**Background**
A contract manufacturer builds large titanium parts by cold spray: powder is blown at the work in hot nitrogen and bonds on impact. Its present cells take only small parts. It needs a gantry-mounted robotic arm 3D printer for large flat work and for round parts. One machine is built a year.

**Goals**
- Spray work up to 8 m long, 2.7 m wide and 1.3 m high, weighing up to 2 t spread over at least 2 m x 1 m.
- Turn round parts of up to 100 kg at 250 rpm while they are sprayed. Their centre of mass lies up to 200 mm from the mounting face.
- Make straight passes across the width at 0.8 m/s, and step lengthwise at 0.4 m/s.
- Hold the nozzle 25 to 45 mm off the work, and tilt it to follow sloping and round surfaces.
- Spray with nitrogen at 50 bar, heated to as much as 1,100 °C.
- Draw off overspray at the nozzle. Titanium dust burns, so the dust line must be earthed and must survive the whole heat of the jet.

**Constraints**
- Everything fixed to the floor fits within 12 m x 17.5 m.
- Total mass is below 30 t, on a concrete floor that is not level.
- Supplies are 400 V three-phase with 90 kW in all, nitrogen at 50 bar, cooling water at 3 bar, and a 125 mm extraction duct in the floor.
- Drive cabinets, gas panel, chiller and dust collector stand outside the room.
- A stop must cut heat and powder at once, and bring every axis to rest under control.
- Travelling masses must be caught at the ends of their tracks if control fails.

---

**What has to move: the work or the gantry**

The work is 8 m long, so either the gantry travels over it or the work travels under the gantry. A travelling gantry would move about 12.7 t by estimate (bridge 5.5, columns 4.8, carriage and arm 2.4), with hot-gas power, nitrogen, water and dust lines following. A travelling bed weighs about 5.3 t, or 7.3 t loaded, and trails only its motor's cables. I choose the bed, 9,000 x 3,000 mm, on a floor track 15,475 mm long. It costs floor length and leaves a strip under the bridge that the gun cannot use.

A floor-mounted arm beside the bed would have to reach over 1.3 m of work to a far edge 2.7 m away. The arm therefore stands on a carriage on the bridge and reaches down over its front edge. Three linear axes alone could not tilt the gun, so the arm has six.

Round parts get a separate spindle on a stand to the right of the bed.

**Reach down to the table**

The shoulder is 3,908 mm above the floor and 750 mm ahead of axis 1. With the nozzle 30 mm above the bed, the wrist is at 1,950 mm. Link and forearm are 1,150 and 1,700 mm, so the level reach from the shoulder is √(2,850² − 1,958²) = 2,071 mm. With the 750 mm, and the gun 450 mm beyond the wrist, the nozzle gets 3,271 mm in front of axis 1.

**Bridge and frame without a giant milling machine**

The bridge is a welded S355 box, 10 m long and 400 mm deep, with 20 mm flanges and 12 mm webs. It is made in two sections and stands on four columns. The longest span is 3,960 mm. A 2.4 t carriage and arm at its middle bend it by about 0.12 mm (PL³/48EI through a floor window, I ≈ 1.17 × 10⁹ mm⁴).

Machining whole girders would give true rail seats, but needs a machine that takes over 5 m. Instead, rails and racks are lined up by laser on the finished frame and bedded in 3 mm of steel-filled epoxy. Their seats are drilled and tapped through them. Plates are laser or flame cut and bars are sawn, which suits one machine a year. Feet have jack screws, anchors and 25 mm of grout, because the floor is not level.

**Two rack drives and their stops**

Both use a 17 N m servo and a pinion of 50 mm pitch radius.
- The carriage has 16:1: 17 × 16 / 0.05 = 5.4 kN, rated at 5 kN, and 0.98 m/s at 3,000 rpm. It gains 0.8 m/s in about 0.15 m.
- The bed has 32:1: 10.9 kN, rated at 10 kN, and 0.49 m/s. This accelerates 7.3 t at 1.4 m/s².

At full speed the carriage carries about 1,150 J and the loaded bed 880 J. Two 700 J buffers at each end take either.

**Six arm axes, torque against need**

Masses are estimates: link 240 kg, forearm 190, wrist 55, gun 80, plus 10 kg of hose pull at the gun.
- **Axis 1** carries no weight in torque. At full reach the inertia is about 3,500 kg m², so its 7.8 kN m peak gives 2.2 rad/s². Its main bearing takes 20 kN m of tilt against about 13.
- **Axis 2** sees about 8 kN m with the arm level. A 28 kN gas balancer pulls at a 134 mm lever and takes 3.8, leaving 4.2. The motor is rated for 8.4, but the reducer bears only 4.9 for life, so the arm needs the balancer.
- **Axis 3** needs about 3.7 kN m and has 4.5.
- **Axes 4 and 5** carry gun and hoses up to 0.54 m off axis, 0.48 kN m, and have 0.80 and 0.65.
- **Axis 6** needs under 0.27 kN m with the gun laid level, taking its centre within 0.3 m of the axis. It has 0.33.

Every joint has a bought cycloidal reducer, whose main bearing carries the arm. Base, turret, link and forearm are ductile iron sand castings: hollow, tapering limbs that run into thick milled seats would take many plates and welds. Each pattern serves one casting a year, which I accept. The wrist's housings are turned and milled 6061 aluminium, because their mass acts at the full lever.

**A gun at 50 bar**

The vessel, cone and chamber are turned from stainless steel 316 and lined with ceramic fibre. Water runs round vessel, chamber and nozzle in closed jackets. At its waist the vessel wall is 12 mm: 5 MPa × 58 / 12 = 24 MPa. Graphite and copper rings seal the gas, as rubber would not last. The nozzle is bought in tungsten carbide, with a 2.5 mm throat.

The heater is 45 kW. Heater 45, servos 28 and spindle 11 add up to 84 kW.

**Hoses, cables and dust**

Energy chains serve carriage and bed. The arm's harness rises through axis 1 and runs through the hollow axis 4. Power for the heater, gas, water and powder stay outside in two conduits, with spare length for each joint.

A collar round the nozzle feeds an earthed dust hose. About 32 kW of jet in 0.24 kg/s of air warms it by 133 K, to some 153 °C. The hose is silicone-coated glass fabric for 260 °C, and a probe trips the heater at 200 °C.

**Spindle**

A 60 mm shaft runs in two flange bearings, driven by an 11 kW gear motor at 300 rpm. The 100 kg part hangs 335 mm beyond the front bearing: 329 N m, or 16 MPa in the shaft there, and about 18 MPa at the faceplate's pin hole.

**Order of assembly and service**

Columns are levelled, anchored and grouted, then the track is laid and the bed built on it. The bridge goes up in two sections, followed by its rails, the carriage, the arm from base to wrist, the gun, the dust duct on the forearm and the spindle unit. The other hoses come last. The gun core lifts out of its bracket upward once the covers, collar and hoses are off. Motors unbolt from outside, except axis 5's inside the wrist tube and axis 6's in its housing.

**Check against the brief**

- **Work width and height:** met for passing under the bridge; the arm's room over the tallest work next to the bridge is to be tested. The bridge's lowest strap clears the bed by 1,688 mm. The column brackets clear centred work of 2.7 x 1.3 m.
- **Work length:** missed. With the bed at its front stop, an upright gun that clears the bridge at every height of work stays about 770 mm or more from the bridge's middle, so it covers at most about 6.8 m from the front. Longer work would have to be turned end for end, so the track must be 1.5 m longer at the front, which still fits the floor at 17.0 m. How the bed's rack, chain and cables are laid on it has to be worked out. That gives at most 8.3 m; whether the arm can work as close as 770 mm is to be tested. Working from the rear is untested, as the dust hose's loop hangs there.
- **2 t work:** met. Spread as stated, it puts about 62 MPa into the stringers; even mild steel yields only at 235.
- **Round parts:** met, 300 rpm. Even tripled for the notch, the 18 MPa at the pin hole is 54, of some 200 that steel bears in rotating bending.
- **Pass and step speed:** met, 0.98 and 0.49 m/s.
- **Stand-off and tilt:** to be tested. The bridge is stiff, but the arm's droop is not yet measured.
- **50 bar:** the vessel's cooled wall bears it at 24 MPa, of some 110 allowed for 316; the hot joints are to be tested. The cone has no water jacket, so its wall's heat and strength have to be worked out. Powder gas must enter above the chamber's pressure, so the 50 bar supply needs a booster, still to be specified. **1,100 °C:** met by sum at full pressure. A 3 mm throat would pass about 0.038 kg/s, which needs some 46 kW plus 6.5 kW lost to water, and would get only about 840 °C at 50 bar. The 2.5 mm throat passes three tenths less gas: 46 × (2.5 / 3)² + 6.5 = 38.4 kW, of the heater's 45.
- **Dust line:** earthed; its temperature is to be tested. **Overspray:** the collar ends 75 mm above the nozzle's tip; its catch is to be tested with the collector drawing 0.24 kg/s.
- **Floor area:** met, 10.1 x 15.5 m. **Mass:** met by estimate, about 27 t.
- **90 kW:** to be tested; rated outputs add up to 84 kW, before losses in the drives and what chiller and dust collector draw. If these sum to over 6 kW, the controller must cap the motors. **Water at 3 bar:** to be tested; I estimate a loss of 1.3 bar.
- **Extraction duct:** met, 125 mm line.
- **Stop:** heat and powder drop at once, and torque goes off after 0.8 s; to be tested. Axis 1 needs all of that at full speed and reach (1.75 / 2.2 = 0.8 s), so its speed must be capped there or the delay lengthened. The loaded spindle's stopping time has to be worked out. **End stops:** the buffers hold bed or carriage at full speed with its drive off; with a drive still pushing they fall short, as the bed's 20 kN peak eats the spare 520 J in 26 mm. An overtravel switch therefore cuts its own axis's torque at once, not after 0.8 s. It trips 60 mm ahead of the bed's buffers, which leaves 60 / 490 = 0.12 s for that; to be tested.

Other trade-offs remain. Hoses limit axes 4 and 6 to half a turn each way. The arm's joints have no hard stops, so this need is missed. Axes 1 to 3 need buffered ones, sized for a runaway arm, and axes 4 and 6 trailing ones just past their half turn; without them it could strike someone or tear a 50 bar hose. Their buffers and seats have to be worked out: axis 1 alone carries some 5,300 J at its full 100° a second. The bed passes 20 mm from the plates round a column's foot and 40 mm from its post, so work must not overhang that side. Door locks keep people out of that gap; light barriers ahead of and behind the column must also stop the bed for overhanging work, as it runs both ways. These are missed too. The line of their beams has to be worked out, as the column's brackets reach 21 mm over the bed's edge at the top of 1.3 m work, while the post stands clear of it. At the right end of travel the bridge chains span about 4.2 m unsupported, which must be tried.

The model that follows has neither the arm stops, nor the light barriers, nor the longer track. All of them hold up its release: the stops and barriers for safety, the track for the 8 m work that the brief asks.

design.py (build123d, millimetres) builds the pieces and their assembly, and ends with product, the parts list, where each made piece names the folder of its shop programs. Part 1 of 7:

FILE: design.py
"""Gantry cold spray metal printer: a six-axis arm rides a bridge and sprays titanium onto a travelling bed or a spindle."""

import math
from bisect import bisect
from collections import defaultdict, namedtuple
from contextlib import contextmanager
from functools import cache
from itertools import accumulate

from build123d import *


# ---------------------------------------------------------------- the pose
CARRIAGE_X = 2680
BED_X, BED_Y = 2610, 1500  # the bed's middle line and its far end
A1_ANGLE, A2_ANGLE, A3_ANGLE = 2, 60, 106  # from straight ahead, from upright, from straight
GUN_HEADING = 68  # of the flange axis, from -y toward +x; the gun hangs plumb
A1_RANGE, A2_RANGE, A3_RANGE = (-170, 170), (-30, 160), (-90, 160)
A4_RANGE, A5_RANGE, A6_RANGE = (-300, 300), (-120, 120), (-360, 360)

# ---------------------------------------------------------------- threads and fits
PITCH = {3: 0.5, 4: 0.7, 5: 0.8, 6: 1, 8: 1.25, 10: 1.5, 12: 1.75, 16: 2, 20: 2.5, 24: 3}
TAP_DRILL = {3: 2.5, 4: 3.3, 5: 4.2, 6: 5, 8: 6.8, 10: 8.5, 12: 10.2, 16: 14, 20: 17.5, 24: 21}
CLEAR = {3: 3.4, 4: 4.5, 5: 5.5, 6: 6.6, 8: 9, 10: 11, 12: 13.5, 16: 17.5, 20: 22, 24: 25}
CAP_HEAD = {3: 5.5, 4: 7, 5: 8.5, 6: 10, 8: 13, 10: 16, 12: 18, 16: 24, 20: 30}
COUNTERBORE = {5: 9.5, 6: 11, 8: 14, 10: 17, 12: 19}
HEX_HEAD, NUT_H = {16: (24, 10), 20: (30, 12.5), 24: (36, 15)}, {16: 14.8, 24: 21.5}
WASHER = {24: (25, 44, 4)}  # ISO 7089
SOCKET = {3: 2.5, 4: 3, 5: 4, 6: 5, 8: 6, 10: 8, 12: 10, 16: 14}
SLIP = 0.06  # comes off every spigot and shaft that slides in
TIGHT = 0.012  # k5: is added to every seat that takes a bearing's inner ring
LEAD_IN = 0.5
EDGE_BREAK = 0.3  # the open edges of the large plates are dressed with a hand beveller, as no barrel takes them
SINK_D = {4: 8.96, 10: 22.4}  # ISO 10642
VENT = 14  # in the foot of each closed post
GROUT, JACK_L = 25, 80  # each foot is levelled on M20 jack screws, anchored through its holes and then grouted; the grout belongs to the floor
BEDDING = 3  # rails, racks and guide blocks are lined up by laser in steel-filled epoxy, as no machine takes a whole girder
# Rails and racks are set on the welded, dowelled and anchored frame first; each hole under them is then drilled and tapped through their own

# ---------------------------------------------------------------- columns
COLUMN_XS = (340, 4300, 6300, 9700)
POST_X, POST_Y, POST_WALL, POST_R = 300, 400, 12, 24  # RHS 400 x 300 x 12
SLAB = 30  # flame-cut plates
RIB_T = 12
FOOT_X, FOOT_Y = 600, 2100
FOOT_ANCHORS = [(x, y) for x in (-250, 250) for y in (-960, -320, 320, 960)]
FOOT_JACKS, FOOT_TOP = [(x, y) for x in (-250, 250) for y in (-640, 640)], GROUT + SLAB
SKIRT_TOP, SKIRT_REACH, SKIRT_WIDTHS = 1000, 780, (340, 420)
HEAD_X, HEAD_Y = 700, 1200
HEAD_BOLTS = [(x, y) for x in (-250, 0, 250) for y in (-555, 555)]
GUSSET_H, GUSSET_TOE, LONG_GUSSET, SHORT_GUSSET = 480, 20, 380, 190
GUSSET_INSET = 36
DOUBLER = (POST_X - 2 * GUSSET_INSET - RIB_T, GUSSET_H, 10)  # on the post, between each pair of long gussets
EARTH_AT = (-60, 1100)  # x and z of the frame's earth stud, on the back of a post

# ---------------------------------------------------------------- bridge
BRIDGE_Z, BRIDGE_H, FLANGE_T = 2760, 400, 20
POST_L = BRIDGE_Z - SLAB - FOOT_TOP
FLOOR_W, TOP_W, BOX_W = 1200, 1100, 1000
WEB_H = BRIDGE_H - 2 * FLANGE_T
Section = namedtuple("Section", "start length ribs port_rib windows rack_strip")
LEFT = Section(0, 5250, [140 + 810 * k for k in range(7)], 3, [1080 + 810 * k for k in range(4)], 5250)
RIGHT = Section(5250, 4750, [270 + 725 * k for k in range(7)], 3, [1830 + 740 * k for k in range(3)], 3100)
BRIDGE_L = LEFT.length + RIGHT.length
WINDOW, WINDOW_R = (530, 660), 20
PORT, PORT_OFFSET, PORT_Z = (170, 80), 340, 210
STIFFENER_T, LUG, LUG_FRACTIONS = 25, (85, 45), (0.2, 0.5, 0.8)
MANHOLE = (600, 180)
SPLICE_BOLTS = [(y, z) for y in (-532, 532) for z in (70, 170, 270)]
SPLICE_DOWEL, SPLICE_DOWELS = 16, [(-532, 120), (532, 120)]  # reamed through both end plates once the sections are in line
STRAP, STRAP_XS = (50, FLOOR_W, 12), (2270, 4700)  # across the underside
STRIP_T = 25
STRIP_Z = BRIDGE_Z + BRIDGE_H + STRIP_T
RAIL_STRIP_W, RACK_STRIP_W, BRIDGE_GAUGE = 100, 60, 760
TROUGH_XS, TROUGH_L, TROUGH_W, TROUGH_H, TROUGH_T = (200, 2400), 2190, 300, 100, 3  # under each chain's loop for the whole stroke
TROUGH_YS = TROUGH_Y, DUCT_TROUGH_Y = 770, 1150  # the second chain takes the dust hose at its full bore
TROUGH_ARM, TROUGH_ARM_T, TROUGH_HOLE_XS, TROUGH_ARM_Y = (80, 730), 20, (270, 2070), 885
TROUGH_ARM_XS = [start + x for start in TROUGH_XS for x in TROUGH_HOLE_XS]

# ---------------------------------------------------------------- guides, racks and stops, alike on bridge and track
RAIL_W, RAIL_H, RAIL_GRIP = 45, 38, 21  # profile rail size 45, ISO 12090-1
RAIL_PITCH, RAIL_SCREWS = 105, 18  # the rails come in matched lengths that are butted, with no joint near a splice of the frame
RAIL_L = RAIL_SCREWS * RAIL_PITCH
BLOCK_L, BLOCK_W, BLOCK_H = 140, 86, 60
GUIDE_H, BLOCK_SEAT_L, BLOCK_THREAD = BLOCK_H + 2 * BEDDING, 100, 20
BLOCK_SCREWS = [(x, y) for x in (-30, 30) for y in (-30, 30)]
BRIDGE_RAIL_X, BRIDGE_RAILS = 315, 5
BRIDGE_RAIL_HOLES = [BRIDGE_RAIL_X + RAIL_PITCH * (k + 0.5) for k in range(BRIDGE_RAILS * RAIL_SCREWS)]
RACK_MODULE, RACK_W, RACK_BACK, RACK_HOLE_Y = 4, 39, 35, 21  # the racks come in lengths that are butted; each row is drawn as one
RACK_STEP, RACK_ROOT = math.pi * RACK_MODULE, 1.25 * RACK_MODULE
RACK_SCREW_TEETH, RACK_LENGTH_TEETH, RACK_DOWEL = 10, 80, 8  # each 1 m length has eight M8, which grip with 36 kN against the bed's peak of 20, and a dowel
DRIVE_TEETH = 25
DRIVE_R = RACK_MODULE * DRIVE_TEETH / 2
BRIDGE_RACK_END, BRIDGE_RACK_TEETH = 8230, 640
STOP_L, STOP_W, STOP_H, BUFFER_Z, BUFFER_D, BUFFER_L = 100, 100, 140, 100, 80, 80
STOP_SCREWS, SWITCH_SCREWS, SWITCH_XS, SWITCH_H = [(x, y) for x in (25, 75) for y in (-28, 28)], [(62, 0), (84, 0)], (50, STOP_L), 22  # the switch lies behind the buffer's foot

# ---------------------------------------------------------------- floor track
TRACK_Y, TRACK_SECTIONS, TRACK_SCREWS, TRACK_RAILS = -7750, 3, 49, 8
TRACK_L = TRACK_SCREWS * RAIL_PITCH
TRACK_END = TRACK_Y + TRACK_SECTIONS * TRACK_L
BEAM_W, BEAM_H, BEAM_WALL, BEAM_R, BEAM_Z, BEAM_X = 200, 400, 10, 20, 220, 830  # RHS 400 x 200 x 10
TRACK_GAUGE, TRACK_STRIP_W = 1600, 180
TRACK_STRIP_Z = BEAM_Z + BEAM_H + STRIP_T
STOOLS, STOOL_T, STOOL_GAP, STOOL_REACH, STOOL_TOP = 6, 15, 140, 1110, 440
STOOL_PITCH = TRACK_L / STOOLS
PAD, PAD_T, PAD_X, ANCHOR_X, JACK_X = (300, 240), SLAB, 980, 1070, 1000
SPLICE_LUG, SPLICE_LUG_Z, SPLICE_LUG_BOLTS = (80, 340), 250, [(45, z) for z in (40, 170, 300)]  # on both sides of each beam, where two sections meet
SPLICE_LUG_DOWEL, SPLICE_LUG_DOWELS = 12, [(45, 105)]  # reamed through both lugs once the sections are in line
TRACK_RAIL_Y = TRACK_Y + 2 * RAIL_PITCH
TRACK_RAIL_HOLES = [RAIL_PITCH * (k + 0.5) for k in range(TRACK_SCREWS)]
TRACK_RACK_X, TRACK_RACK_Y, TRACK_RACK_TEETH = 895, 1400, 500
TRACK_RACK_END = TRACK_RACK_Y + TRACK_RACK_TEETH * RACK_STEP
LEDGE_W, LEDGE_H, SHORT_LEDGE_L = 25, 30, 1170
LEDGE_YS = (TRACK_END - TRACK_L - SHORT_LEDGE_L, TRACK_END - TRACK_L, TRACK_END)  # the short ledge, the splice, the long ledge

# ---------------------------------------------------------------- bed
BED_W, BED_L, BED_TOP, DECK_T = 3000, 9000, 1060, 12
FRAME_L, FRAME_RIBS, FRAME_T = BED_L / 2, 6, 15
RUNNER_W, RUNNER_Z = 200, TRACK_STRIP_Z + GUIDE_H
BED_BLOCKS = (450, 2250, 4050)
STRINGER_W, STRINGER_T = 80, 20
FRAME_Z = RUNNER_Z + SLAB
FRAME_H = BED_TOP - DECK_T - STRINGER_T - FRAME_Z
FRAME_TAPER, FRAME_HOLE, FRAME_HOLE_XS = 280, (260, 150), (-525, -175, 175, 525)
FRAME_BOLTS = [(x, FRAME_H / 2) for x in (-1200, -950, -350, 350, 950, 1200)]
PANEL_W, PANEL_L, PANEL_GAP, EDGE_PANEL_W = 350, 1800, 8, 450
PANEL_SCREW_IN, PANEL_SCREW_Y = 22, 750
STRINGER_XS = [PANEL_W * k for k in range(-3, 4)] + [s * (BED_W - STRINGER_W) / 2 for s in (-1, 1)]
OPENING, OPENING_YS = (170, 240), (-700, -200, 200, 700)
SMALL_OPENING, SMALL_OPENING_YS = (140, 80), (-450, 450)
BED_DRIVE_Y = 150
DRIVE_BRACE, DRIVE_BRACE_ZS, DRIVE_GUSSET = (380, 340), (0, 130, 250), (190, 190)  # they lead the thrust past the end rib into the web
BED_CABLE_AT, BED_CABLE_D, BED_CABLE_HOLE, BED_CABLE_Y = (720, 200), 26, 40, 40  # the motor's cables cross the rail high over the end stop
BED_TROUGH, BED_TROUGH_STOOLS, TROUGH_SEAT = (1710, 140, 60), range(9, 15), (160, 160)  # down the middle of the track
BED_TROUGH_YS = [TRACK_Y + (k + 0.5) * STOOL_PITCH for k in BED_TROUGH_STOOLS]
BED_CHAIN_LOW, BED_LOOP_Y, BED_CHAIN_END, CHAIN_FOOT = STOOL_TOP + RIB_T + TROUGH_T, BED_Y - 150, 80, (180, 140)
SHEET, SHEET_T, BILLET = (2400, 1200), 12, (200, 1100, 100)
SHEETS_AT, BILLET_AT = [(2850, -3050, 0), (3500, -5650, 90)], (3300, -1050)

# ---------------------------------------------------------------- carriage, about axis 1
SOLE_Z = STRIP_Z + GUIDE_H
SOLE_XS, SOLE_W, DECK_XS, DECK_W = (-830, 1000), 1040, (-600, 1000), 1100
CARRIAGE_BLOCKS = [(x, s * BRIDGE_GAUGE / 2) for x in (-300, 750) for s in (-1, 1)]
SPACER, SPACER_WALL, SPACER_Y, SPACER_XS = 100, 10, 470, (250, 950)  # SHS 100 x 10; the second tie meets the far buffers
STRIKER = (20, 90, 60)  # meets a near buffer
DECK_Z = SOLE_Z + SLAB + SPACER
DECK_TOP = DECK_Z + SLAB
ARM_SEAT_D, ARM_SEAT_DEPTH = 100, 3  # a seat under each pad of the base, all milled in one plane after welding
ARM_Z = DECK_TOP - ARM_SEAT_DEPTH
DRIVE_AT, CABLE_HOLE, ACCESS_HOLE = (-710, 150), 160, 22
CARRIAGE_BOX_AT = (-705, 400)
CHAIN_ARM, CHAIN_ARM_T, CHAIN_ARM_AT = (200, 790), 20, (-450, 855)
Chain = namedtuple("Chain", "w h link side screw_y")
CABLE_CHAIN, DUCT_CHAIN, BED_CHAIN = Chain(240, 90, 125, 15, 60), Chain(190, 160, 125, 15, 60), Chain(110, 50, 60, 8, 25)
CHAIN_LOOP_X, CHAIN_START, CHAIN_BRACKET = 1130, 880, (80, 6)
CHAIN_LOW = BRIDGE_Z + FLANGE_T + TROUGH_ARM_T + TROUGH_T
CHAIN_HIGH = DECK_TOP + CHAIN_ARM_T
HOSE_POST, HOSE_POST_H, HOSE_POST_AT = 40, 390, (-530, 1000)
GUIDE_WINDOW, GUIDE_FRAME, GUIDE_ROLLER, GUIDE_Z, DUCT_CLAMP_AT = 140, 20, 30, 130, (-375, DUCT_TROUGH_Y)
TRAY, TRAY_AT, TRAY_CLAMPS = (800, 580), (220, 750), [(-130, 760), (-130, 860)]  # the conduits' spare length lies on it
SHELF, SHELF_T, SHELF_AT = (850, 560), 15, (1075, 740)
TRESTLE, TRESTLE_LEG, TRESTLE_Y, FEEDER_AT = (800, 540), 90, 790, (1200, 910)
FEEDER_SCREWS = [(x, y) for x in (-90, 90) for y in (-70, 70)]

# ---------------------------------------------------------------- bought drives
Servo = namedtuple("Servo", "square length flange pilot pcd screw shaft shaft_l key")
LARGE_SERVO = Servo(180, 250, 18, 130, 200, 12, 32, 58, 10)
SHOULDER_SERVO = LARGE_SERVO._replace(length=300)
TRACK_SERVO = Servo(130, 240, 14, 110, 145, 8, 24, 50, 8)
SMALL_SERVO = Servo(100, 230, 10, 80, 100, 6, 20, 40, 6)
PILOT_H = 3
KEY_RISE = {6: 2.5, 8: 3, 10: 3, 18: 4}  # DIN 6885 keys stand so far out of the shaft
Reducer = namedtuple("Reducer", "od pcd screw screws pilot depth flange height hub hub_pcd hub_screw hub_screws spigot input bore ratio")
A1_REDUCER = Reducer(440, 410, 12, 16, 370, 40, 30, 50, 320, 240, 16, 12, 150, 130, 81, 49)
A2_REDUCER = Reducer(380, 355, 12, 16, 320, 70, 28, 45, 290, 220, 16, 12, 120, 50, 0, 236)
A3_REDUCER = Reducer(310, 280, 12, 12, 250, 52, 28, 45, 230, 170, 12, 12, 100, 50, 0, 211)
A4_REDUCER = Reducer(196, 174, 10, 8, 150, 40, 20, 36, 130, 96, 10, 8, 60, 45, 34, 71)
A5_REDUCER = Reducer(186, 165, 8, 8, 140, 27, 20, 35, 120, 86, 10, 8, 50, 20, 0, 41)
A6_REDUCER = Reducer(170, 152, 8, 8, 130, 32, 15, 30, 110, 62, 8, 8, 40, 26, 0, 81)
CENTRE_TUBE = {A1_REDUCER: 120, A4_REDUCER: 140}  # it keeps the cables off the spinning input and its gear, and a lip seal runs on it
A1_SEAL, A4_SEAL = (80, 110, 10), (33, 45, 7)  # DIN 3760; each gear room is filled with fluid grease through one plug until it comes out at the other
A4_SHAFT_SEAL, A5_SHAFT_SEAL = (32, 42, 7), (20, 35, 7)  # on the fast shafts, behind their bearings, with the lip toward the grease
A1_PLUG_Z, A1_PLUG_R, A4_PLUG_Z = 232, 226, 35
SPIGOT_H = 5
MARK = 1  # mastering marks on each reducer's case and hub: in line, they tell the motor's turn, and the resolver the angle within it
GEARBOX_FLANGE, GEARBOX_PCD, GEARBOX_D, GEARBOX_T, PINION_Z = 200, 175, 130, 15, 55
MESH_SLOT = 4  # the gearbox slides toward its rack until the backlash is right
CARRIAGE_GEARBOX_L, CARRIAGE_RATIO, BED_GEARBOX_L, BED_RATIO = 110, 16, 330, 32
Gear = namedtuple("Gear", "module teeth width bore")
A1_PINION, A1_WHEEL = Gear(3, 18, 34, 25), Gear(3, 72, 30, 90)
A4_PINION, A4_WHEEL = Gear(2, 19, 22, 20), Gear(2, 34, 20, 45)
DRIVE_PINION, BEVEL_PINION, BEVEL_WHEEL = Gear(RACK_MODULE, DRIVE_TEETH, RACK_W, 0), Gear(1.5, 24, 14, 20), Gear(1.5, 60, 14, 20)
BACKLASH = 0.2
MAIN_BEARING, INPUT_REACH = (4, 2, 12), {1: 6, 2: 24, 3: 123, 4: 28, 5: 26, 6: 0}  # the race's depth and faces; how far each reducer's input stands out
A1_OFFSET = A1_PINION.module * (A1_PINION.teeth + A1_WHEEL.teeth) / 2
A4_OFFSET = A4_PINION.module * (A4_PINION.teeth + A4_WHEEL.teeth) / 2
A4_WHEEL_ZS, A4_SHOULDER = (-A4_REDUCER.depth - 2 - A4_WHEEL.width, -A4_REDUCER.depth - 2), (52, 2)  # the wheel slides over its key up to a shoulder, and a circlip keeps it there
Circlip = namedtuple("Circlip", "groove groove_w thick rim lug eye gap")
A4_CIRCLIP = Circlip(42.5, 1.85, 1.75, 4.7, 6.7, 2.5, 4)  # DIN 471, 45 x 1.75
A1_WHEEL_PCD, PINION_HUB, A1_PINION_HUB, A4_PINION_HUB, A1_PIN = 110, 22, 44, 32, 8
B6004, B6205, B6207, B6806, B6902 = (20, 42, 12), (25, 52, 15), (35, 72, 17), (30, 42, 7), (15, 28, 7)  # all 2RS, greased for life
A1_BEARING_SEAT, A4_BEARING_SEAT, BEVEL_BEARING_SEAT, A5_BEARING_SEAT, A6_BEARING_SEAT = B6207[1] - 0.02, B6806[1] - 0.015, B6004[1] - 0.015, B6205[1] - 0.008, B6902[1] - TIGHT  # N7
Coupling = namedtuple("Coupling", "od bore length key pin pin_z")
LARGE_COUPLING, SMALL_COUPLING = Coupling(56, 32, 110, 10, 10, 25), Coupling(34, 20, 75, 6, 6, 17)
SPINDLE_COUPLING, JAW_GAP, JAWS = Coupling(105, 60, 56, 18, 12, 30), 28, 4  # each hub of a jaw coupling of size 48

# ---------------------------------------------------------------- base and turret, about axis 1 on the carriage
SHOULDER_X, SHOULDER_Z, LINK_L, FOREARM_L = 750, 500, 1150, 1700
BASE_W, BASE_R, BASE_T, BASE_H, BASE_SEAT, BASE_PAD, BASE_ROOM = 900, 130, 45, 100, 66, 5, 660
BASE_BOLTS = [(x, y) for x in (-380, 380) for y in (-380, 380)] + [(-400, 0), (400, 0), (0, -400), (0, 400)]
BASE_DOWEL, BASE_DOWELS, BASE_DOWEL_IN = 16, [(400, -200), (-400, 200)], 22  # they locate the arm on the deck
DRAIN = 6.8  # drain and vent holes of the castings and the deck, which also take the fixture's studs
BASE_DRAINS, WEB_DRAINS = [(x, y) for x in (-180, 180) for y in (-180, 180)], [(-135, -48), (-135, 48), (-87, 0), (-169, 34), (-169, -34), (-101, 34), (48, -155), (53, -136), (70, -128), (88, -137)]
CHEEK_VENT_PCD, CHEEK_ROOM, CHEEK_CORE, HORN_FORK = 292, 76, 306, 356
TURRET_Z, TURRET_TOP, TURRET_DECK, TURRET_R = BASE_H + A1_REDUCER.height, 540, 510, 258
TURRET_WEB, A1_PINION_Z, A1_WHEEL_Z, A1_BEARING_TOP = (252, 278), 194, 196, 269
TURRET_RIM = 30  # the rim that centres the reducer is no higher than its threads need, so that the wall over it can feed it
BOWL = [(0, TURRET_Z), (225, TURRET_Z), (229, 250), (240, 320), (260, 420), (265, SHOULDER_Z), (TURRET_R, TURRET_TOP), (0, TURRET_TOP)]
NOSE = [(80, -205, 185, 225, 533, 3, 500), (250, -235, 150, 240, 533, 3, 500), (380, -255, 55, 270, 533, 3, 500), (505, -262, -40, 310, 533, 3, 500)]
HORN = [(30, -228, -90, 290, 532, 3, 500), (180, -290, -140, 275, 536, 3.5, 500), (350, -328, -208, 285, 580, 4, 500), (520, -339, -250, 305, 655, 5, 500), (720, -338, -252, 318, 684, 5, 500)]
CHEEK_R, CHEEK_IN, CHEEK_OUT, TURRET_WALL, CHEEK_BOSS_Z = 200, -245, -345, 20, 715
HARNESS_AT, HARNESS_HOLE, HARNESS_END = (70, -150), 80, (0, -10, 6)
ANCHOR_AT, CRANK_R, CRANK_ANGLE = (100, 720), 150, -56  # the balancer is at dead centre with the link leaning back 15 degrees
ANCHOR_FOOT, ANCHOR_FOOT_T, ANCHOR_POST_T, ANCHOR_SCREWS = (190, 130), 25, 40, [(x, y) for x in (-65, 65) for y in (-44, 44)]
CRANK_D, CRANK_T, CRANK_PCD, EYE_W, EYE_D, EYE_GAP = 376, 30, 342, 40, 50, 22
# Each balancer pin takes the 28 kN by a fitted spigot, and its 1200 N m by a collar on a bare milled face, which the M24 holds shut up to 2800
PIN_SPIGOT, PIN_SPIGOT_L, PIN_PLAY, PIN_COLLAR, PIN_FACE, PIN_WASHER = 40, 5, 0.02, 70, 1, (25, 60, 8)
BALANCER_D, BALANCER_XS, ROD_D, ROD_L, EYE_OD = 110, (105, 485), 36, 414, 80
OUTRIGGER, OUTRIGGER_AT, OUTRIGGER_SCREWS, OUTRIGGER_HOLDERS = (80, 470), (-130, -365), (160, 210), (20, -75, -195)
Case = namedtuple("Case", "x y h")
TURRET_BOX, CARRIAGE_BOX, SUPPLY_BOX, WHITE_BOX = Case(170, 130, 70), Case(160, 180, 120), Case(400, 240, 150), Case(400, 200, 460)
BOX_WALL, BOX_SCREW_IN, GLAND_L = 4, 14, 20
BOARD, BOARD_T, BOARD_HOLES, BOARD_Z = (110, 50), 1.6, [(x, y) for x in (-50, 50) for y in (-20, 20)], 20
BOARD_Y, LID_SCREWS, LID_T = 28, [(x, y) for x in (-55, 55) for y in (-59, 59)], 4
CHANNEL_XS, PLUG_Y, INLET_X, INLET_Y, PLUG_H, INLET_H = [-22 + 13 * k for k in range(6)], 18, -49, 4, 8, 11.5  # the board's brake plugs and its terminal
CONVERTER, CONVERTER_AT, CONVERTER_SCREWS = (90, 18, 26.5), (0, -51), [(-38, 0), (38, 0)]

# ---------------------------------------------------------------- link arm: x along it, z along its axes, 0 in the arm's plane
LINK_PARTING, LINK_WALL = -160, 15
SHOULDER_R, SHOULDER_FACES, SHOULDER_SEAT, SHOULDER_MOUTH = 195, (CHEEK_IN + A2_REDUCER.height, -10), -165, 150
ELBOW_R, ELBOW_FACES, ELBOW_SEAT, ELBOW_MOUTH = 150, (-235, -115), -145, 118
LINK = [(0, -176, 170, -193, -20, 4, -160), (200, -188, 160, -195, -24, 4, -160), (400, -190, 138, -212, -58, 3.6, -160), (580, -176, 118, -226, -92, 3.4, -160),
        (800, -142, 110, -229, -114, 3.4, -160), (980, -124, 120, -229, -121, 3.6, -160), (1130, -130, 130, -228, -122, 4, -160)]
LINK_ROOM = [(60, -152, 138, -156, -54, 4, -144), (125, -155, 136, -158, -53, 4, -145), (260, -160, 130, -178, -50, 3.6, -150), (400, -174, 122, -196, -74, 3.6, -160),
             (580, -160, 102, -210, -108, 3.4, -160), (800, -126, 94, -213, -130, 3.4, -160), (950, -105, 98, -213, -140, 3.4, -166), (1075, -70, 70, -210, -153, 3, -178)]
LINK_WINDOW, LINK_WINDOW_XS = (170, 70), (390, 800)
LINK_DRAINS = [(x + dx, y) for x in LINK_WINDOW_XS for dx in (-45, 45) for y in (-15, 15)]
CABLE_ARM_XS, CABLE_ARM_W, CABLE_ARM_SCREWS, HARNESS_D = (85, 430), 40, [(105, 0), (135, 0)], 44  # holds the harness clear of the forearm's tail
BUNG_T, PLUG_L, PLUG_DOWN = 16, 8, 3  # foam shuts the core windows, and rubber plugs the drains and vents

# ---------------------------------------------------------------- forearm: x along it, z along axis 3
BARREL_R, BARREL_FACES, BARREL_ROOM = 165, (ELBOW_FACES[1] + A3_REDUCER.height, 110), (-38, 82)
FOREARM = [(-198, -130, 88, -63, 78, 3.5, 0), (-100, -148, 118, -64, 92, 4, 0), (0, -152, 146, -64, 101, 4, 0), (150, -140, 134, -64, 103, 3.6, 0),
           (350, -113, 108, -67, 98, 3, 0), (550, -97, 95, -78, 92, 2.4, 0), (745, -91, 91, -91, 91, 2, 0)]
FOREARM_ROOM = [(-176, -100, 56, -34, 42, 4, 0), (-90, -125, 85, -34, 72, 3.5, 0), (150, -124, 118, -35, 78, 3.6, 0), (350, -100, 95, -53, 84, 3, 0), (550, -84, 82, -65, 79, 2.4, 0), (715, -78, 78, -78, 78, 2, 0)]
TAIL_X, TAIL_R, MOUTH_X, MOUTH_L, MOUTH_BORE, MOUTH_PILOT, MOUTH_PLAY = -215, 66, 770, 50, 146, 152, 0.15
GEAR_CASE_L, GEAR_CASE_WEB, GEAR_CASE_BORE = 100, 15, 40
A4_X = MOUTH_X + GEAR_CASE_L
FOREARM_WINDOW, FOREARM_WINDOW_X = (170, 60), 420
FOREARM_DRAINS = [(FOREARM_WINDOW_X + dx, y) for dx in (-45, 0, 45) for y in (-18, 18)]
HARNESS_CLAMP_AT, FOREARM_BUNG_HOLE = (0, 124), 32
TAIL_DRAINS, TAIL_DRAIN_ZS, TAIL_SPOT_D = [(-160, -80), (-170, 5)], (-49, 62), 11  # through both walls, each from a spot face at these heights
TAIL_PAD, TAIL_VENTS = (-205, 38, 38), [(30, -18), (30, 18), (56, -12), (56, 12)]  # x, y and radius
BAR_XS, BAR_Y, BAR, BAR_LENGTHS, BAR_PAD_R, BAR_PAD_SCREW, BAR_ARM_T = (225, 640), -175, 40, (640, 345), 42, 20, 15
DUCT_D, DUCT_Z, DUCT_RIB, DUCT_XS, DUCT_KINK, DUCT_TAIL = 125, -205, 18, (170, 720), 12, 1150
CONDUIT_D, CONDUIT_ZS, HOSE_D = 64, (-485, -365), 85
HOLDER_WALL, HOLDER_W, HOLDER_FOOT, HOLDER_STUD = 10, 40, 12, 14

# ---------------------------------------------------------------- wrist: about its centre, x along the forearm, z along axis 5
TUBE_D, TUBE_BORE, TUBE_ROOM, TUBE_PCD, TUBE_FLANGE_T, TUBE_SEAMS = 178, 140, 136, 159, 25, (120, 300)
TUBE_X = A4_X + A4_REDUCER.height + TUBE_FLANGE_T
NECK_XS, NECK_FLANGE, NECK_FLANGE_T, NECK_DS, NECK_PCD, NECK_GRIP = (-210, -88), 186, 18, (142, 94), 72, 16
TUBE_L = FOREARM_L + NECK_XS[0] - TUBE_X
NECK_L = NECK_XS[1] - NECK_XS[0]
BEVEL_HUB, BEVEL_PIN_Z, BEVEL_SHOULDER_X, BEVEL_COUPLING_X, BEVEL_END_X = (32, 2, 26), 9, -84, -132, -170
NECK_DOWEL, NECK_DOWEL_IN, YOKE_DOWEL, YOKE_DOWEL_IN, YOKE_DOWEL_XS = 10, 12, 12, 14, (160, 216)  # they take the wrist's peak torques
DOWEL_POSITION = 0.03  # each pair of their holes is bored in one set-up, within a zone of this diameter
NECK_DOWEL_SLIP, YOKE_DOWEL_SLIP = 10.03, 12.03  # the pins are tight in head and swing housing, and a slip fit in neck and yokes, so that both go in
CABLE_WAY, CABLE_SEAL_L, A6_LEADS = 14, 10, {5: (-3, 0), 3: (2.2, -3.2), 4: (2.5, 2.2)}  # winding, brake and encoder lead, each with its place in a cable seal
NECK_CABLE_RS, NECK_CABLE_ANGLE, HEAD_CABLE_END = (58, 36.5), -60, (-52, 22, -47)  # the leads pass a flat of the A5 servo, which is turned with them, and end under the gears
HEAD_R, HEAD_FACES, HEAD_ROOM, HEAD_EDGE = 100, (-72, 55), 110, 16
HEAD_GEAR_ROOM, HEAD_CAP_Z, HEAD_CAP_T = 104, -23, 12  # a sealing cap parts the bevel gears and their grease from the dry room that the leads cross
TRUNNION_D, TRUNNION_T, TRUNNION_PCD, TRUNNION_BORE, TRUNNION_NOSE = 156, 12, 136, CABLE_WAY, (22, 9)
# Under the cover the leads lie round a drum like a clock spring: 615 of each, which A5's 240 degrees only wind from a mean radius of 58 to 42
DRUM_D, DRUM_H, DRUM_WALL, DRUM_HUB, DRUM_GAP, DRUM_TURN = 64, 30, 3, 30, (-6, 20), -20
COIL_RS, COIL_TURNS, COIL_LEVELS = (37.5, 49.5), 2.25, (26, 17, 21)
YOKE_Z, YOKE_T, YOKE_R, YOKE_NOSE_X, YOKE_NOSE_R = HEAD_FACES[1] + A5_REDUCER.height, 20, 94, 190, 44
YOKE_SCREWS, YOKE_CABLE_X = [(x, y) for x in (164, 188, 212) for y in (-17, 17)], 130
COVER_H, COVER_WALL, COVER_EDGE, COVER_SCREWS = 32, 3, 22, [(-76, 0), (20, -72), (20, 72), (130, -38), (130, 38)]
SWING_XS, SWING_DS, SWING_STEP, SWING_WALL, SWING_CAP_T, SWING_CAP_PCD = (110, 228), (126, 190), 150, (150, 159), 6, 117
STATOR, ROTOR, BRAKE, BRAKE_PCD, SWING_ROOM = (110, 73, 33), (72, 30, 28), (76, 22), 64, 108
TOOL_D, TOOL_T, TOOL_PCD, TOOL_PILOT, TOOL_RECESS, TOOL_DOWEL = 160, 20, 125, 80, 6, 10  # ISO 9409-1-125-6-M10
FLANGE_X = SWING_XS[1] + A6_REDUCER.height + TOOL_T

# ---------------------------------------------------------------- gun: about its own axis, at the height of the flange
GUN_OFFSET = 450
BACK_X, BACK_T, BACK_W, BACK_ZS = FLANGE_X - GUN_OFFSET, 20, 160, (-85, 400)
SHROUD, SHROUD_CORNER, SHROUD_T, SHROUD_BEND, SHROUD_ZS, SHROUD_CREST = (354, 330), 60, 2, 4, (20, 620), 85
LID_OPENING, PILOT_STEM, WATER_WAYS, WATER_WAY_D = (190, 190), 30, [(-45, -72), (-68, 22)], 26
TAPER, TAPER_CORNER, TAPER_Z = (220, 200), 37, -510
SHROUD_NOTCH, SHROUD_NOTCH_ZS, SHROUD_SCREW_X = 164, (-110, 215), 80
GUN_FRAME_T, GUN_FRAME_ZS, GUN_FRAME_SCREW_Y = 20, (20, 380), 45
# Two braces close back plate and frames into a box. The core hangs from the upper frame, and slides in the bore of the lower, which steadies it
BRACE_XS, BRACE_T, BRACE_Y, BRACE_BACK_ZS, BRACE_END_XS = (BACK_X + BACK_T, -76), 16, 58, (80, 230, 340), (-135, -102)
FRAME_PLAY, FRAME_NOTCH = 0.2, (26, 216)  # the notches let the vessel's water sockets by
GUN_WAYS, GUN_WAY_D = [(x, y) for x in (-105, 105) for y in (-100, 100)], 50
TAPER_RING_T, TAPER_FLOOR_T, TAPER_SCREWS = 10, 6, [(x, y) for x in (-45, 45) for y in (-148, 148)]
VESSEL_D, VESSEL_BORE, VESSEL_L, VESSEL_PCD = 160, 116, 450, 138
CAP_D, CAP_T, CAP_PCD = 214, 30, 192
HEATER_PCD, SENSOR_PCD = 66, 70
CAP_EARTH, CAP_SCREWS = (93, 0), 4
CONE_L, CONE_FLANGE_T, CONE_END, LINER_BORE = 150, 22, 98, 96
HEATER_PLAY = 2.5  # the bore of a fibre liner strays by a millimetre
HEATER_FLANGE, HEATER_FLANGE_T, HEATER_SCREW_PCD, HEATER_GROWTH = 115, 4, 104, 6  # it hangs from the cap and ends so far over the funnel; it grows 2.5
# Each port has a fine parallel thread and seals on an annealed copper ring, DIN 7603 A, between its fitting and a machined face
PORT_PITCH, PORT_RING = {8: 1, 10: 1, 14: 1.5, 16: 1.5}, {8: (8.2, 11.5, 1), 10: (10.2, 13.5, 1), 14: (14.2, 18, 1.5), 16: (16.2, 20, 1.5)}
PORT_FACE_D, PORT_FACE_R = 18, 26.5  # spot faces on the chamber, reached through its sleeve
CHAMBER_D, CHAMBER_L, CHAMBER_BORE, CHAMBER_PCD, CHAMBER_FLANGE_T, INJECTOR_DOWN, PROBE_DOWN = 56, 300, 25, 80, 18, 120, 80
CHAMBER_PORTS = {10: INJECTOR_DOWN, 8: PROBE_DOWN}
JACKET_D, JACKET_L, JACKET_PCD, JACKET_FLANGE_T = 22, 220, 44, 14
# Water rises through three closed rooms, round nozzle, chamber and vessel, and leaves each at its top. Each is a waist under a sleeve: metal parts it from the gas.
Cooler = namedtuple("Cooler", "od bore ends waist rooms")
JACKET_COOLER = Cooler(30, 22.2, (-215, -JACKET_FLANGE_T), 18, ((-170, -22),))
CHAMBER_COOLER = Cooler(64, 56.1, (-288, -CHAMBER_FLANGE_T), 48, ((-276, -144), (-56, -32)))  # a flat joins its two rooms behind the powder and probe ports
VESSEL_COOLER = Cooler(168, VESSEL_D, (20, 428), 140, ((40, 410),))  # turned from tube 170 x 5
WATER_IN, WATER_OUT = 8, 4  # from a room's floor and from its roof
# A socket is welded into the sleeve at each water port. 0.1 kg/s moves at 2 m/s in their bore, and the six banjos lose 0.3 of the 3 bar
WATER_BORE, WATER_THREAD, WATER_TAP, SOCKET_D, SOCKET_H, SOCKET_NECK, SOCKET_IN = 8, 14, 12, 20, 20, 14, 3.5
CONE_SEAL_D, SMALL_SEAL_T = 33, 2  # the nozzle's head has the same ring, and the jacket's screws clamp both
NOZZLE_D, NOZZLE_L, NOZZLE_HEAD, THROAT, THROAT_DOWN, NOZZLE_EXIT = 14, 360, 10, 2.5, 100, 5.8
CAP_Z = GUN_FRAME_ZS[1] + GUN_FRAME_T
CONE_Z = CAP_Z - VESSEL_L
CHAMBER_Z = CONE_Z - CONE_L
JACKET_Z = CHAMBER_Z - CHAMBER_L
TIP_Z = JACKET_Z - NOZZLE_L
COLLAR_D, COLLAR_H, COLLAR_WALL, COLLAR_LID, COLLAR_Z, STAY_PCD, STAY_D, STUB_D, STUB_L = 135, 100, 5, 10, -685, 104, 12, 70, 70
DUCT_PROBE_AT, DUCT_PROBE_L = (-42, -23), 55  # its tip stands in the mouth of the stub
STRUT, STRUT_T, STRUT_FOOT_T, STRUT_Z, STRUT_LEAN, STRUT_H, STRUT_HEAD_YS = 50, 20, 15, 160, 24, 680, (-320, 20)
STRUT_SCREWS, STRUT_HOLDERS = [(y, z) for y in (-45, 45) for z in (-25, 25)], (-230, -290)

# ---------------------------------------------------------------- spindle unit, about its post
STAND_AT, STAND_FOOT, STAND_ANCHORS = (6230, -1500), (900, 700), [(x, y) for x in (-380, 380) for y in (-280, 280)]
STAND_JACKS = [(x, y) for x in (-300, 300) for y in (-280, 280)]
TABLE_XS, TABLE_W, TABLE_Z, TABLE_T, SPINDLE_Z = (-960, 620), 600, 1360, 25, 1640
KNEE = (680, 260)
HEADSTOCK_XS, HEADSTOCK_W, HEADSTOCK_TOP, HEADSTOCK_T = (170, 490), 500, 1850, 20
SPINDLE_D, SPINDLE_XS, FLANGE_BEARING, FLANGE_BEARING_HOLES = 60, (39, 650), (175, 20, 70), 143  # UCF212
FACEPLATE_D, FACEPLATE_T, FACEPLATE_HUB = 280, 30, (110, 55)
GEARMOTOR_D, GEARMOTOR_ZS, GEARMOTOR_SHAFT = 370, (-290, -740, -860, -1060), 70  # gearbox, motor, cowl and brake end there
GEARMOTOR_X, GEARMOTOR_SCREWS = -60, [(x, y) for x in (-250, -40) for y in (-175, 175)]
MOTOR_PLATE_XS, MOTOR_PLATE_W, MOTOR_PLATE_T, MOTOR_SHIM = (-480, 150), 580, 25, (60, 5)
MOTOR_JACKS, MOTOR_JACK_L = [(x, y) for x in (-290, -90, 120) for y in (-255, 255)], 120  # they lift the drive into line with the spindle while it is shimmed
WHITE_BOX_AT, WHITE_BOX_SCREWS, SUPPLY_BOX_Z = (410, -200), [(-170, -80), (170, -80), (170, 70)], 1400


# ================================================================ features that many pieces share
LOW, HIGH = (Align.CENTER, Align.CENTER, Align.MIN), (Align.CENTER, Align.CENTER, Align.MAX)
ORIGIN = [(0, 0)]


def bolt_circle(pcd, count, first=0.5):
    """Points on a circle; the first lies that share of a step from x."""
    turns = [2 * math.pi * (k + first) / count for k in range(count)]
    return [(pcd / 2 * math.cos(t), pcd / 2 * math.sin(t)) for t in turns]


def case_holes(reducer):
    return bolt_circle(reducer.pcd, reducer.screws)


def hub_holes(reducer):
    return bolt_circle(reducer.hub_pcd, reducer.hub_screws)


def servo_holes(servo):
    return bolt_circle(servo.pcd, 4)


def box_holes(box):
    return [(i * (box.x / 2 - BOX_SCREW_IN), j * (box.y / 2 - BOX_SCREW_IN)) for i in (-1, 1) for j in (-1, 1)]


def tab_holes(box):
    return [(i * (box.x / 2 + 10), j * (box.y / 2 - 20)) for i in (-1, 1) for j in (-1, 1)]


def chain_holes(chain, x=0, y=0):
    return [(x, y + s * chain.screw_y) for s in (-1, 1)]


def shifted(points, by):
    return [(x + by[0], y + by[1]) for x, y in points]


def above(z, x=0, y=0):
    """A face at that height that looks up."""
    return Plane((x, y, z), (1, 0, 0), (0, 0, 1))


def below(z, x=0, y=0):
    """A face at that height that looks down; its y runs backward."""
    return Plane((x, y, z), (1, 0, 0), (0, 0, -1))


def facing_x(way, x, y=0, z=0):
    return Plane((x, y, z), (0, 1, 0), (way, 0, 0))


def facing_y(way, y, x=0, z=0):
    return Plane((x, y, z), (1, 0, 0), (0, way, 0))


def drill(face, points, d, depth):
    with Locations(face), Locations(*points):
        Cylinder(d / 2, depth, align=HIGH, mode=Mode.SUBTRACT)


def tap(face, points, size, depth, through=False):
    """Tapped holes; a blind one is drilled three pitches deeper."""
    drill(face, points, size, depth)
    if not through:
        drill(face, points, TAP_DRILL[size], depth + math.ceil(3 * PITCH[size]))


def counterbore(face, points, size, depth, head_depth):
    drill(face, points, CLEAR[size], depth)
    drill(face, points, COUNTERBORE[size], head_depth)


def boss(face, points, d, height):
    with Locations(face), Locations(*points):
        Cylinder(d / 2, height, align=LOW)


def turned(profile, face=Plane.XY, mode=Mode.ADD):
    """Revolves (radius, height) points about the normal of the face. A third number chamfers that corner."""
    with BuildSketch(Plane(face.origin, face.x_dir, -face.y_dir), mode=Mode.PRIVATE) as half:
        Polygon(*chamfered(profile), align=None)
    revolve(half.sketch, Axis(face.origin, face.z_dir), mode=mode)


def chamfered(profile):
    points = []
    for k, (r, z, *size) in enumerate(profile):
        for other in (profile[k - 1], profile[(k + 1) % len(profile)]) if size else ():
            share = size[0] / math.hypot(other[0] - r, other[1] - z)
            points.append((r + (other[0] - r) * share, z + (other[1] - z) * share))
        points += [] if size else [(r, z)]
    return points


def sleeve(bore, od, z0, z1, edge=0):
    """The profile of a plain ring."""
    corner = (edge,) if edge else ()
    return [(r, z, *corner) for r, z in ((bore / 2, z0), (od / 2, z0), (od / 2, z1), (bore / 2, z1))]


def prism(points, thickness, face=Plane.XY, mode=Mode.ADD):
    with BuildSketch(face, mode=Mode.PRIVATE) as outline:
        Polygon(*points, align=None)
    extrude(outline.sketch, thickness, dir=face.z_dir, mode=mode)


def faceted(*outlines):
    """The solid of flat faces through like outlines."""
    sides = [[low[k - 1], low[k], high[k], high[k - 1]] for low, high in zip(outlines, outlines[1:]) for k in range(len(low))]
    return Solid(Shell([Face(Wire.make_polygon(points)) for points in (outlines[0][::-1], outlines[-1], *sides)]))


def slab(x0, x1, y0, y1, z0, z1, mode=Mode.ADD):
    with Locations((x0, y0, z0)):
        Box(x1 - x0, y1 - y0, z1 - z0, align=Align.MIN, mode=mode)


def windows(points, size, radius, thickness):
    """Openings with round corners, cut through a plate that lies on z = 0."""
    with BuildSketch(mode=Mode.PRIVATE) as openings, Locations(*points):
        RectangleRounded(*size, radius)
    extrude(openings.sketch, thickness, mode=Mode.SUBTRACT)


def break_edges(plate):
    """Chamfers outline and openings on both faces of a plate that lies on z = 0."""
    levels = plate.edges().group_by(Axis.Z)
    chamfer(levels[0] + levels[-1], EDGE_BREAK)


def mirrored(half):
    """A whole outline from its half at +x."""
    return half + [(-x, y) for x, y in reversed(half) if x]


def hollow_section(w, h, wall, radius, length):
    with BuildPart() as tube:
        with BuildSketch():
            RectangleRounded(w, h, radius)
            RectangleRounded(w - 2 * wall, h - 2 * wall, radius - wall, mode=Mode.SUBTRACT)
        extrude(amount=length)
    return tube.part


def plain_plate(x, y, thickness, broken=False):
    with BuildPart() as plate:
        Box(x, y, thickness, align=LOW)
        if broken:
            break_edges(plate)
    return plate.part


def gusset(reach, height, toe, broken=True):
    with BuildPart() as plate:
        prism([(0, 0), (reach, 0), (reach, toe), (toe, height), (0, height)], RIB_T)
        if broken:
            break_edges(plate)
    return plate.part


def key(face, shaft, width, z0, z1, play=0.0, mode=Mode.ADD):
    """A parallel key on the +x side of a shaft, or with play the keyway that takes it."""
    with Locations(face):
        slab(0, shaft / 2 + KEY_RISE[width] + 3 * play, -(width + play) / 2 + 0.02, (width + play) / 2 - 0.02, z0, z1, mode)


def keyed_bore(shaft, width, z0, z1):
    drill(above(z1), ORIGIN, shaft, z1 - z0)
    key(Plane.XY, shaft, width, z0, z1, 0.1, Mode.SUBTRACT)


def gear_teeth(gear, z):
    """Involute teeth of 20 degrees, the first on +x."""
    pitch_r, pressure = gear.module * gear.teeth / 2, math.radians(20)
    base_r, tip_r, root_r = pitch_r * math.cos(pressure), pitch_r + gear.module, pitch_r - 1.25 * gear.module
    involute = lambda a: math.tan(a) - a
    half = lambda r: (math.pi * gear.module / 2 - BACKLASH) / (2 * pitch_r) + involute(pressure) - involute(math.acos(min(base_r / r, 1)))
    at = lambda r, a: (r * math.cos(a), r * math.sin(a))
    foot_r, step, edges = max(base_r, root_r), 2 * math.pi / gear.teeth, []
    radii = [foot_r + (tip_r - foot_r) * (k / 5) ** 1.5 for k in range(6)]
    for middle in (k * step for k in range(gear.teeth)):
        for side in (-1, 1):
            edges.append(Edge.make_spline([Vector(at(r, middle + side * half(r))) for r in radii]))
            if foot_r > root_r:
                edges.append(Edge.make_line(at(root_r, middle + side * half(root_r)), at(foot_r, middle + side * half(foot_r))))
        edges.append(Edge.make_three_point_arc(*(at(tip_r, middle + s * half(tip_r)) for s in (-1, 0, 1))))
        edges.append(Edge.make_three_point_arc(*(at(root_r, middle + a) for a in (half(root_r), step / 2, step - half(root_r)))))
    extrude(Pos(0, 0, z) * Face(Wire(edges)), gear.width, dir=(0, 0, 1))


def section(x, y0, y1, z0, z1, n, mid, slope):
    """The outline across x: y0 to y1 wide at height mid, z0 to z1 high. n is 2 for an ellipse, 6 nearly square; both halves lean in by the draft."""
    y, half, edges = (y0 + y1) / 2, (y1 - y0) / 2, []
    for high in (z1 - mid, z0 - mid):
        lean = min(slope * abs(high), 0.6 * half)
        turns = [k * math.pi / 400 for k in range(401)]
        rise = [abs(math.sin(t)) ** (2 / n) if 0 < k < 400 else 0 for k, t in enumerate(turns)]
        fine = [Vector(x, y + (half - lean * r) * math.copysign(abs(math.cos(t)) ** (2 / n), math.cos(t)), mid + high * r) for t, r in zip(turns, rise)]
        run = [0, *accumulate((b - a).length for a, b in zip(fine, fine[1:]))]
        spots = [(bisect(run, s := run[-1] * k / 12) - 1, s) for k in range(1, 12)]
        points = [fine[0], *(fine[i] + (fine[i + 1] - fine[i]) * ((s - run[i]) / (run[i + 1] - run[i])) for i, s in spots), fine[-1]]
        ways = [Vector(0, -lean, way * high).normalized() * (run[-1] / 12) for way in (1, -1)]
        edges.append(Edge.make_spline(points, ways, parameters=list(range(13)), scale=False))
    return Wire(edges)

def dome(row, depth):
    """Rows that close an end."""
    x, y0, y1, z0, z1, n, mid = row
    y = (y0 + y1) / 2
    return [(x + depth * (1 - math.sqrt(1 - f * f)), y + (y0 - y) * f, y + (y1 - y) * f, mid + (z0 - mid) * f, mid + (z1 - mid) * f, n, mid) for f in (0.12, 0.2, 0.3, 0.4, 0.5, 0.6, 0.7, 0.8, 0.87, 0.93, 0.97, 0.99, 1)]


def even(rows):
    """Rows at even steps, on curves that pass through the given ones and never overshoot them."""
    steps = [math.hypot(b[0] - a[0], max(abs(v - u) for u, v in zip(a[1:5], b[1:5]))) for a, b in zip(rows, rows[1:])]
    rates = [[(v - u) / h for u, v in zip(a, b)] for a, b, h in zip(rows, rows[1:], steps)]
    slopes = [rates[0], *([2 * p * q / (p + q) if p * q > 0 else 0 for p, q in zip(a, b)] for a, b in zip(rates, rates[1:])), rates[-1]]
    out, count = [], 24
    for i in range(count):
        s, k = i * sum(steps) / (count - 1), 0
        while k < len(steps) - 1 and s > steps[k]:
            s, k = s - steps[k], k + 1
        t, h = s / steps[k], steps[k]
        out.append([(1 + 2 * t) * (1 - t) ** 2 * a + t * (1 - t) ** 2 * h * p + t * t * (3 - 2 * t) * b + t * t * (t - 1) * h * q for a, b, p, q in zip(rows[k], rows[k + 1], slopes[k], slopes[k + 1])])
    return out


def lofted(rows, start=0, end=0, draft=2):
    """A smooth solid along x through rows (x, y0, y1, z0, z1, n, mid); start and end are the depths of domes that close it."""
    rows = (dome(rows[0], start) if start else rows[:1]) + rows[1:-1] + (dome(rows[-1], -end)[::-1] if end else rows[-1:])
    rows = even(rows)
    near = [(rows[max(k - 1, 0)], rows[min(k + 1, len(rows) - 1)]) for k in range(len(rows))]
    steep = [min(math.hypot(1, max(abs(b[1] - a[1]), abs(b[2] - a[2])) / (b[0] - a[0])), 4) for a, b in near]
    return Solid.make_loft([section(*row, math.tan(math.radians(draft)) * s) for row, s in zip(rows, steep)])


def planed_core(rows, sides=16):
    """A core through rows as for lofted, with flat sides that touch each section."""
    step, outlines = 2 * math.pi / sides, []
    for x, y0, y1, z0, z1, n, mid in rows:
        power, turns = n / (n - 1), [k * step for k in range(sides + 1)]
        reach = [(abs((y1 - y0) / 2 * math.cos(t)) ** power + abs(((z1 if math.sin(t) > 0 else z0) - mid) * math.sin(t)) ** power) ** (1 / power) for t in turns]
        outlines.append([(x, (y0 + y1) / 2 + (p * math.sin(b) - q * math.sin(a)) / math.sin(step), mid + (q * math.cos(a) - p * math.cos(b)) / math.sin(step))
                         for a, b, p, q in zip(turns, turns[1:], reach, reach[1:])])
    return faceted(*outlines)


def cast_window(x, size, z0, z1, mode=Mode.ADD):
    """The core print that leaves a cable window, drafted toward +z."""
    with BuildSketch(above(z0, x), mode=Mode.PRIVATE) as slot:
        SlotOverall(*size)
    extrude(slot.sketch, z1 - z0, taper=2, mode=mode)


# ================================================================ the arm's castings: skin, cored room, then what is machined
@cache
def base_skin():
    with BuildPart() as base:
        with BuildSketch(above(BASE_PAD)):
            RectangleRounded(BASE_W, BASE_W, BASE_R)
        extrude(amount=BASE_T - BASE_PAD, taper=3)
        fillet(base.edges().group_by(Axis.Z)[-1], 10)
        turned([(0, 20), (365, 20), (360, BASE_T + 12), (330, BASE_T + 25), (200, BASE_H - 6), (175, BASE_H - 4), (172, BASE_H), (0, BASE_H)])
        for x, y in BASE_BOLTS:
            turned([(0, 0), (40, 0), (42, BASE_PAD + 1), (0, BASE_PAD + 1)], above(0, x, y))
            turned([(0, BASE_T - 1), (30, BASE_T - 1), (28, BASE_T + 3), (0, BASE_T + 3)], above(0, x, y))
    return base.part


def base_room():
    with BuildPart() as room:
        turned([(0, BASE_PAD), (BASE_ROOM / 2, BASE_PAD), (325, 28), (316, 37), (190, BASE_SEAT + 4), (142, BASE_SEAT + 4), (140, BASE_SEAT), (0, BASE_SEAT)])
    return room.part


def make_base():
    with BuildPart() as base:
        add(base_skin())
        add(base_room(), mode=Mode.SUBTRACT)
        drill(above(BASE_H), ORIGIN, A1_REDUCER.spigot, BASE_H)
        drill(above(BASE_H), hub_holes(A1_REDUCER), CLEAR[16], BASE_H - BASE_SEAT)
        drill(above(BASE_T + 3), BASE_BOLTS, CLEAR[24], BASE_T + 3)
        drill(above(BASE_H), BASE_DRAINS, DRAIN, BASE_H)
        drill(above(BASE_T), BASE_DOWELS, BASE_DOWEL, BASE_T)
    return base.part


CHEEK_FACE, CHEEK_BACK = facing_y(1, CHEEK_IN, SHOULDER_X, SHOULDER_Z), facing_y(-1, CHEEK_OUT, SHOULDER_X, SHOULDER_Z)
CHEEK_BOSS = (SHOULDER_X, (CHEEK_IN + CHEEK_OUT) / 2)


@cache
def turret_skin():
    with BuildPart() as turret:
        turned(BOWL)
        add(lofted(NOSE, end=70))
        add(lofted(HORN))
        turned([(0, 0), (132, 0), (CHEEK_R - 10, -14), (CHEEK_R, -24), (CHEEK_R, CHEEK_OUT - CHEEK_IN), (0, CHEEK_OUT - CHEEK_IN)], CHEEK_BACK)
        turned([(0, -45), (32, -45), (28, 0), (0, 0)], above(CHEEK_BOSS_Z, *CHEEK_BOSS))
    return turret.part


@cache
def turret_room():
    """The gear room under the web, and the hollow of bowl, nose and horn above it."""
    low, high = TURRET_WEB
    nose = [(110, -160, 140, 292, 496, 3, 470), (250, -200, 110, 272, 496, 3, 470), (370, -220, 20, 296, 496, 3, 470), (425, -222, -62, 335, 496, 3, 470), (465, -205, -100, 395, 490, 3, 460)]
    horn = [(70, -202, -110, 335, 494, 3, 460), (190, -262, -150, 314, 500, 3, 465), (350, -302, -234, 318, 545, 3, 485), (440, -310, -264, 330, 585, 3, 495), (505, -314, -272, 338, 608, 3, 500),
            (670, -314, -276, 336, 656, 4, 500)]
    with BuildPart() as room:
        turned([(0, TURRET_Z), (181, TURRET_Z), (180, 172), (184, 177), (194, 185), (198, 194), (202, low - 5), (197, low), (52, low), (52, high), (207, high), (213, high + 6),
                (220, 325), (240, 425), (243, TURRET_DECK - 12), (232, TURRET_DECK), (0, TURRET_DECK)])
        add(planed_core(nose))
        add(planed_core(horn))
        turned([(0, 0), (HORN_FORK / 2, 0), (HORN_FORK / 2, -CHEEK_ROOM), (0, -CHEEK_ROOM)], CHEEK_FACE, Mode.SUBTRACT)  # the horn's core ends in a fork round the cheek's ring
        turned([(0, 0), (CHEEK_CORE / 2, 0), (CHEEK_CORE / 2, -CHEEK_ROOM), (0, -CHEEK_ROOM)], CHEEK_FACE)
    return room.part


def make_turret():
    with BuildPart() as turret:
        add(turret_skin())
        add(turret_room(), mode=Mode.SUBTRACT)
        drill(below(TURRET_Z), ORIGIN, A1_REDUCER.pilot, TURRET_RIM)
        tap(below(TURRET_Z), case_holes(A1_REDUCER), 12, 24)
        drill(below(TURRET_WEB[0], -A1_OFFSET), ORIGIN, A1_BEARING_SEAT, A1_BEARING_TOP - TURRET_WEB[0])
        drill(below(TURRET_WEB[0], -A1_OFFSET), ORIGIN, B6207[1] - 10, TURRET_WEB[1] - TURRET_WEB[0])
        drill(below(TURRET_WEB[0]), ORIGIN, A1_SEAL[1], A1_SEAL[2])
        for side in (-1, 1):
            tap(facing_y(side, side * (A1_PLUG_R + 4), 0, A1_PLUG_Z), ORIGIN, 10, 34, True)
        deck, thick = above(TURRET_TOP), TURRET_TOP - TURRET_DECK
        drill(deck, [(-A1_OFFSET, 0)], LARGE_SERVO.pilot, thick)
        drill(deck, [HARNESS_AT], HARNESS_HOLE, thick + 8)
        tap(deck, shifted(servo_holes(LARGE_SERVO), (-A1_OFFSET, 0)), 12, thick, True)
        tap(deck, shifted(ANCHOR_SCREWS, (ANCHOR_AT[0], 0)), 16, thick, True)
        tap(deck, shifted(box_holes(TURRET_BOX), HARNESS_AT), 5, 12)
        tap(deck, [(OUTRIGGER_AT[0], OUTRIGGER_AT[1] + y) for y in OUTRIGGER_SCREWS], 10, 18)
        drill(CHEEK_FACE, ORIGIN, A2_REDUCER.pilot, A2_REDUCER.depth + 1)
        tap(CHEEK_FACE, case_holes(A2_REDUCER), 12, 26)
        drill(CHEEK_BACK, ORIGIN, LARGE_SERVO.pilot, 30)
        tap(CHEEK_BACK, servo_holes(LARGE_SERVO), 12, CHEEK_IN - CHEEK_OUT - CHEEK_ROOM, True)
        tap(above(CHEEK_BOSS_Z), [CHEEK_BOSS], 12, 22)
        drill(above(TURRET_WEB[1]), WEB_DRAINS, DRAIN, TURRET_WEB[1] - TURRET_WEB[0])
        drill(CHEEK_BACK, bolt_circle(CHEEK_VENT_PCD, 8), DRAIN, 30)
    return turret.part


@cache
def link_skin():
    (s0, s1), (e0, e1) = SHOULDER_FACES, ELBOW_FACES
    with BuildPart() as link:
        add(lofted(LINK))
        turned([(0, s0), (SHOULDER_R - 2, s0), (SHOULDER_R, LINK_PARTING), (SHOULDER_R - 6, s1), (0, s1)])
        turned([(0, e0), (ELBOW_R - 12, e0), (ELBOW_R - 3, e0 + 10), (ELBOW_R, LINK_PARTING), (ELBOW_R - 2, e1), (0, e1)], above(0, LINK_L))
    return link.part


@cache
def link_room():
    s1, e0 = SHOULDER_FACES[1], ELBOW_FACES[0]
    with BuildPart() as room:
        add(lofted(LINK_ROOM))
        turned([(0, SHOULDER_SEAT), (126, SHOULDER_SEAT), (128, SHOULDER_SEAT - 4), (160, SHOULDER_SEAT - 4), (172, SHOULDER_SEAT + 8), (168, s1 - 52), (SHOULDER_MOUTH + 3, s1 - 36), (SHOULDER_MOUTH + 2, s1), (0, s1)])
        turned([(0, e0), (ELBOW_MOUTH, e0), (ELBOW_MOUTH + 4, ELBOW_SEAT - 4), (ELBOW_MOUTH - 2, ELBOW_SEAT + 4), (99, ELBOW_SEAT + 4), (97, ELBOW_SEAT), (0, ELBOW_SEAT)], above(0, LINK_L))
        for x in LINK_WINDOW_XS:
            cast_window(x, LINK_WINDOW, LINK_PARTING, s1)
    return room.part
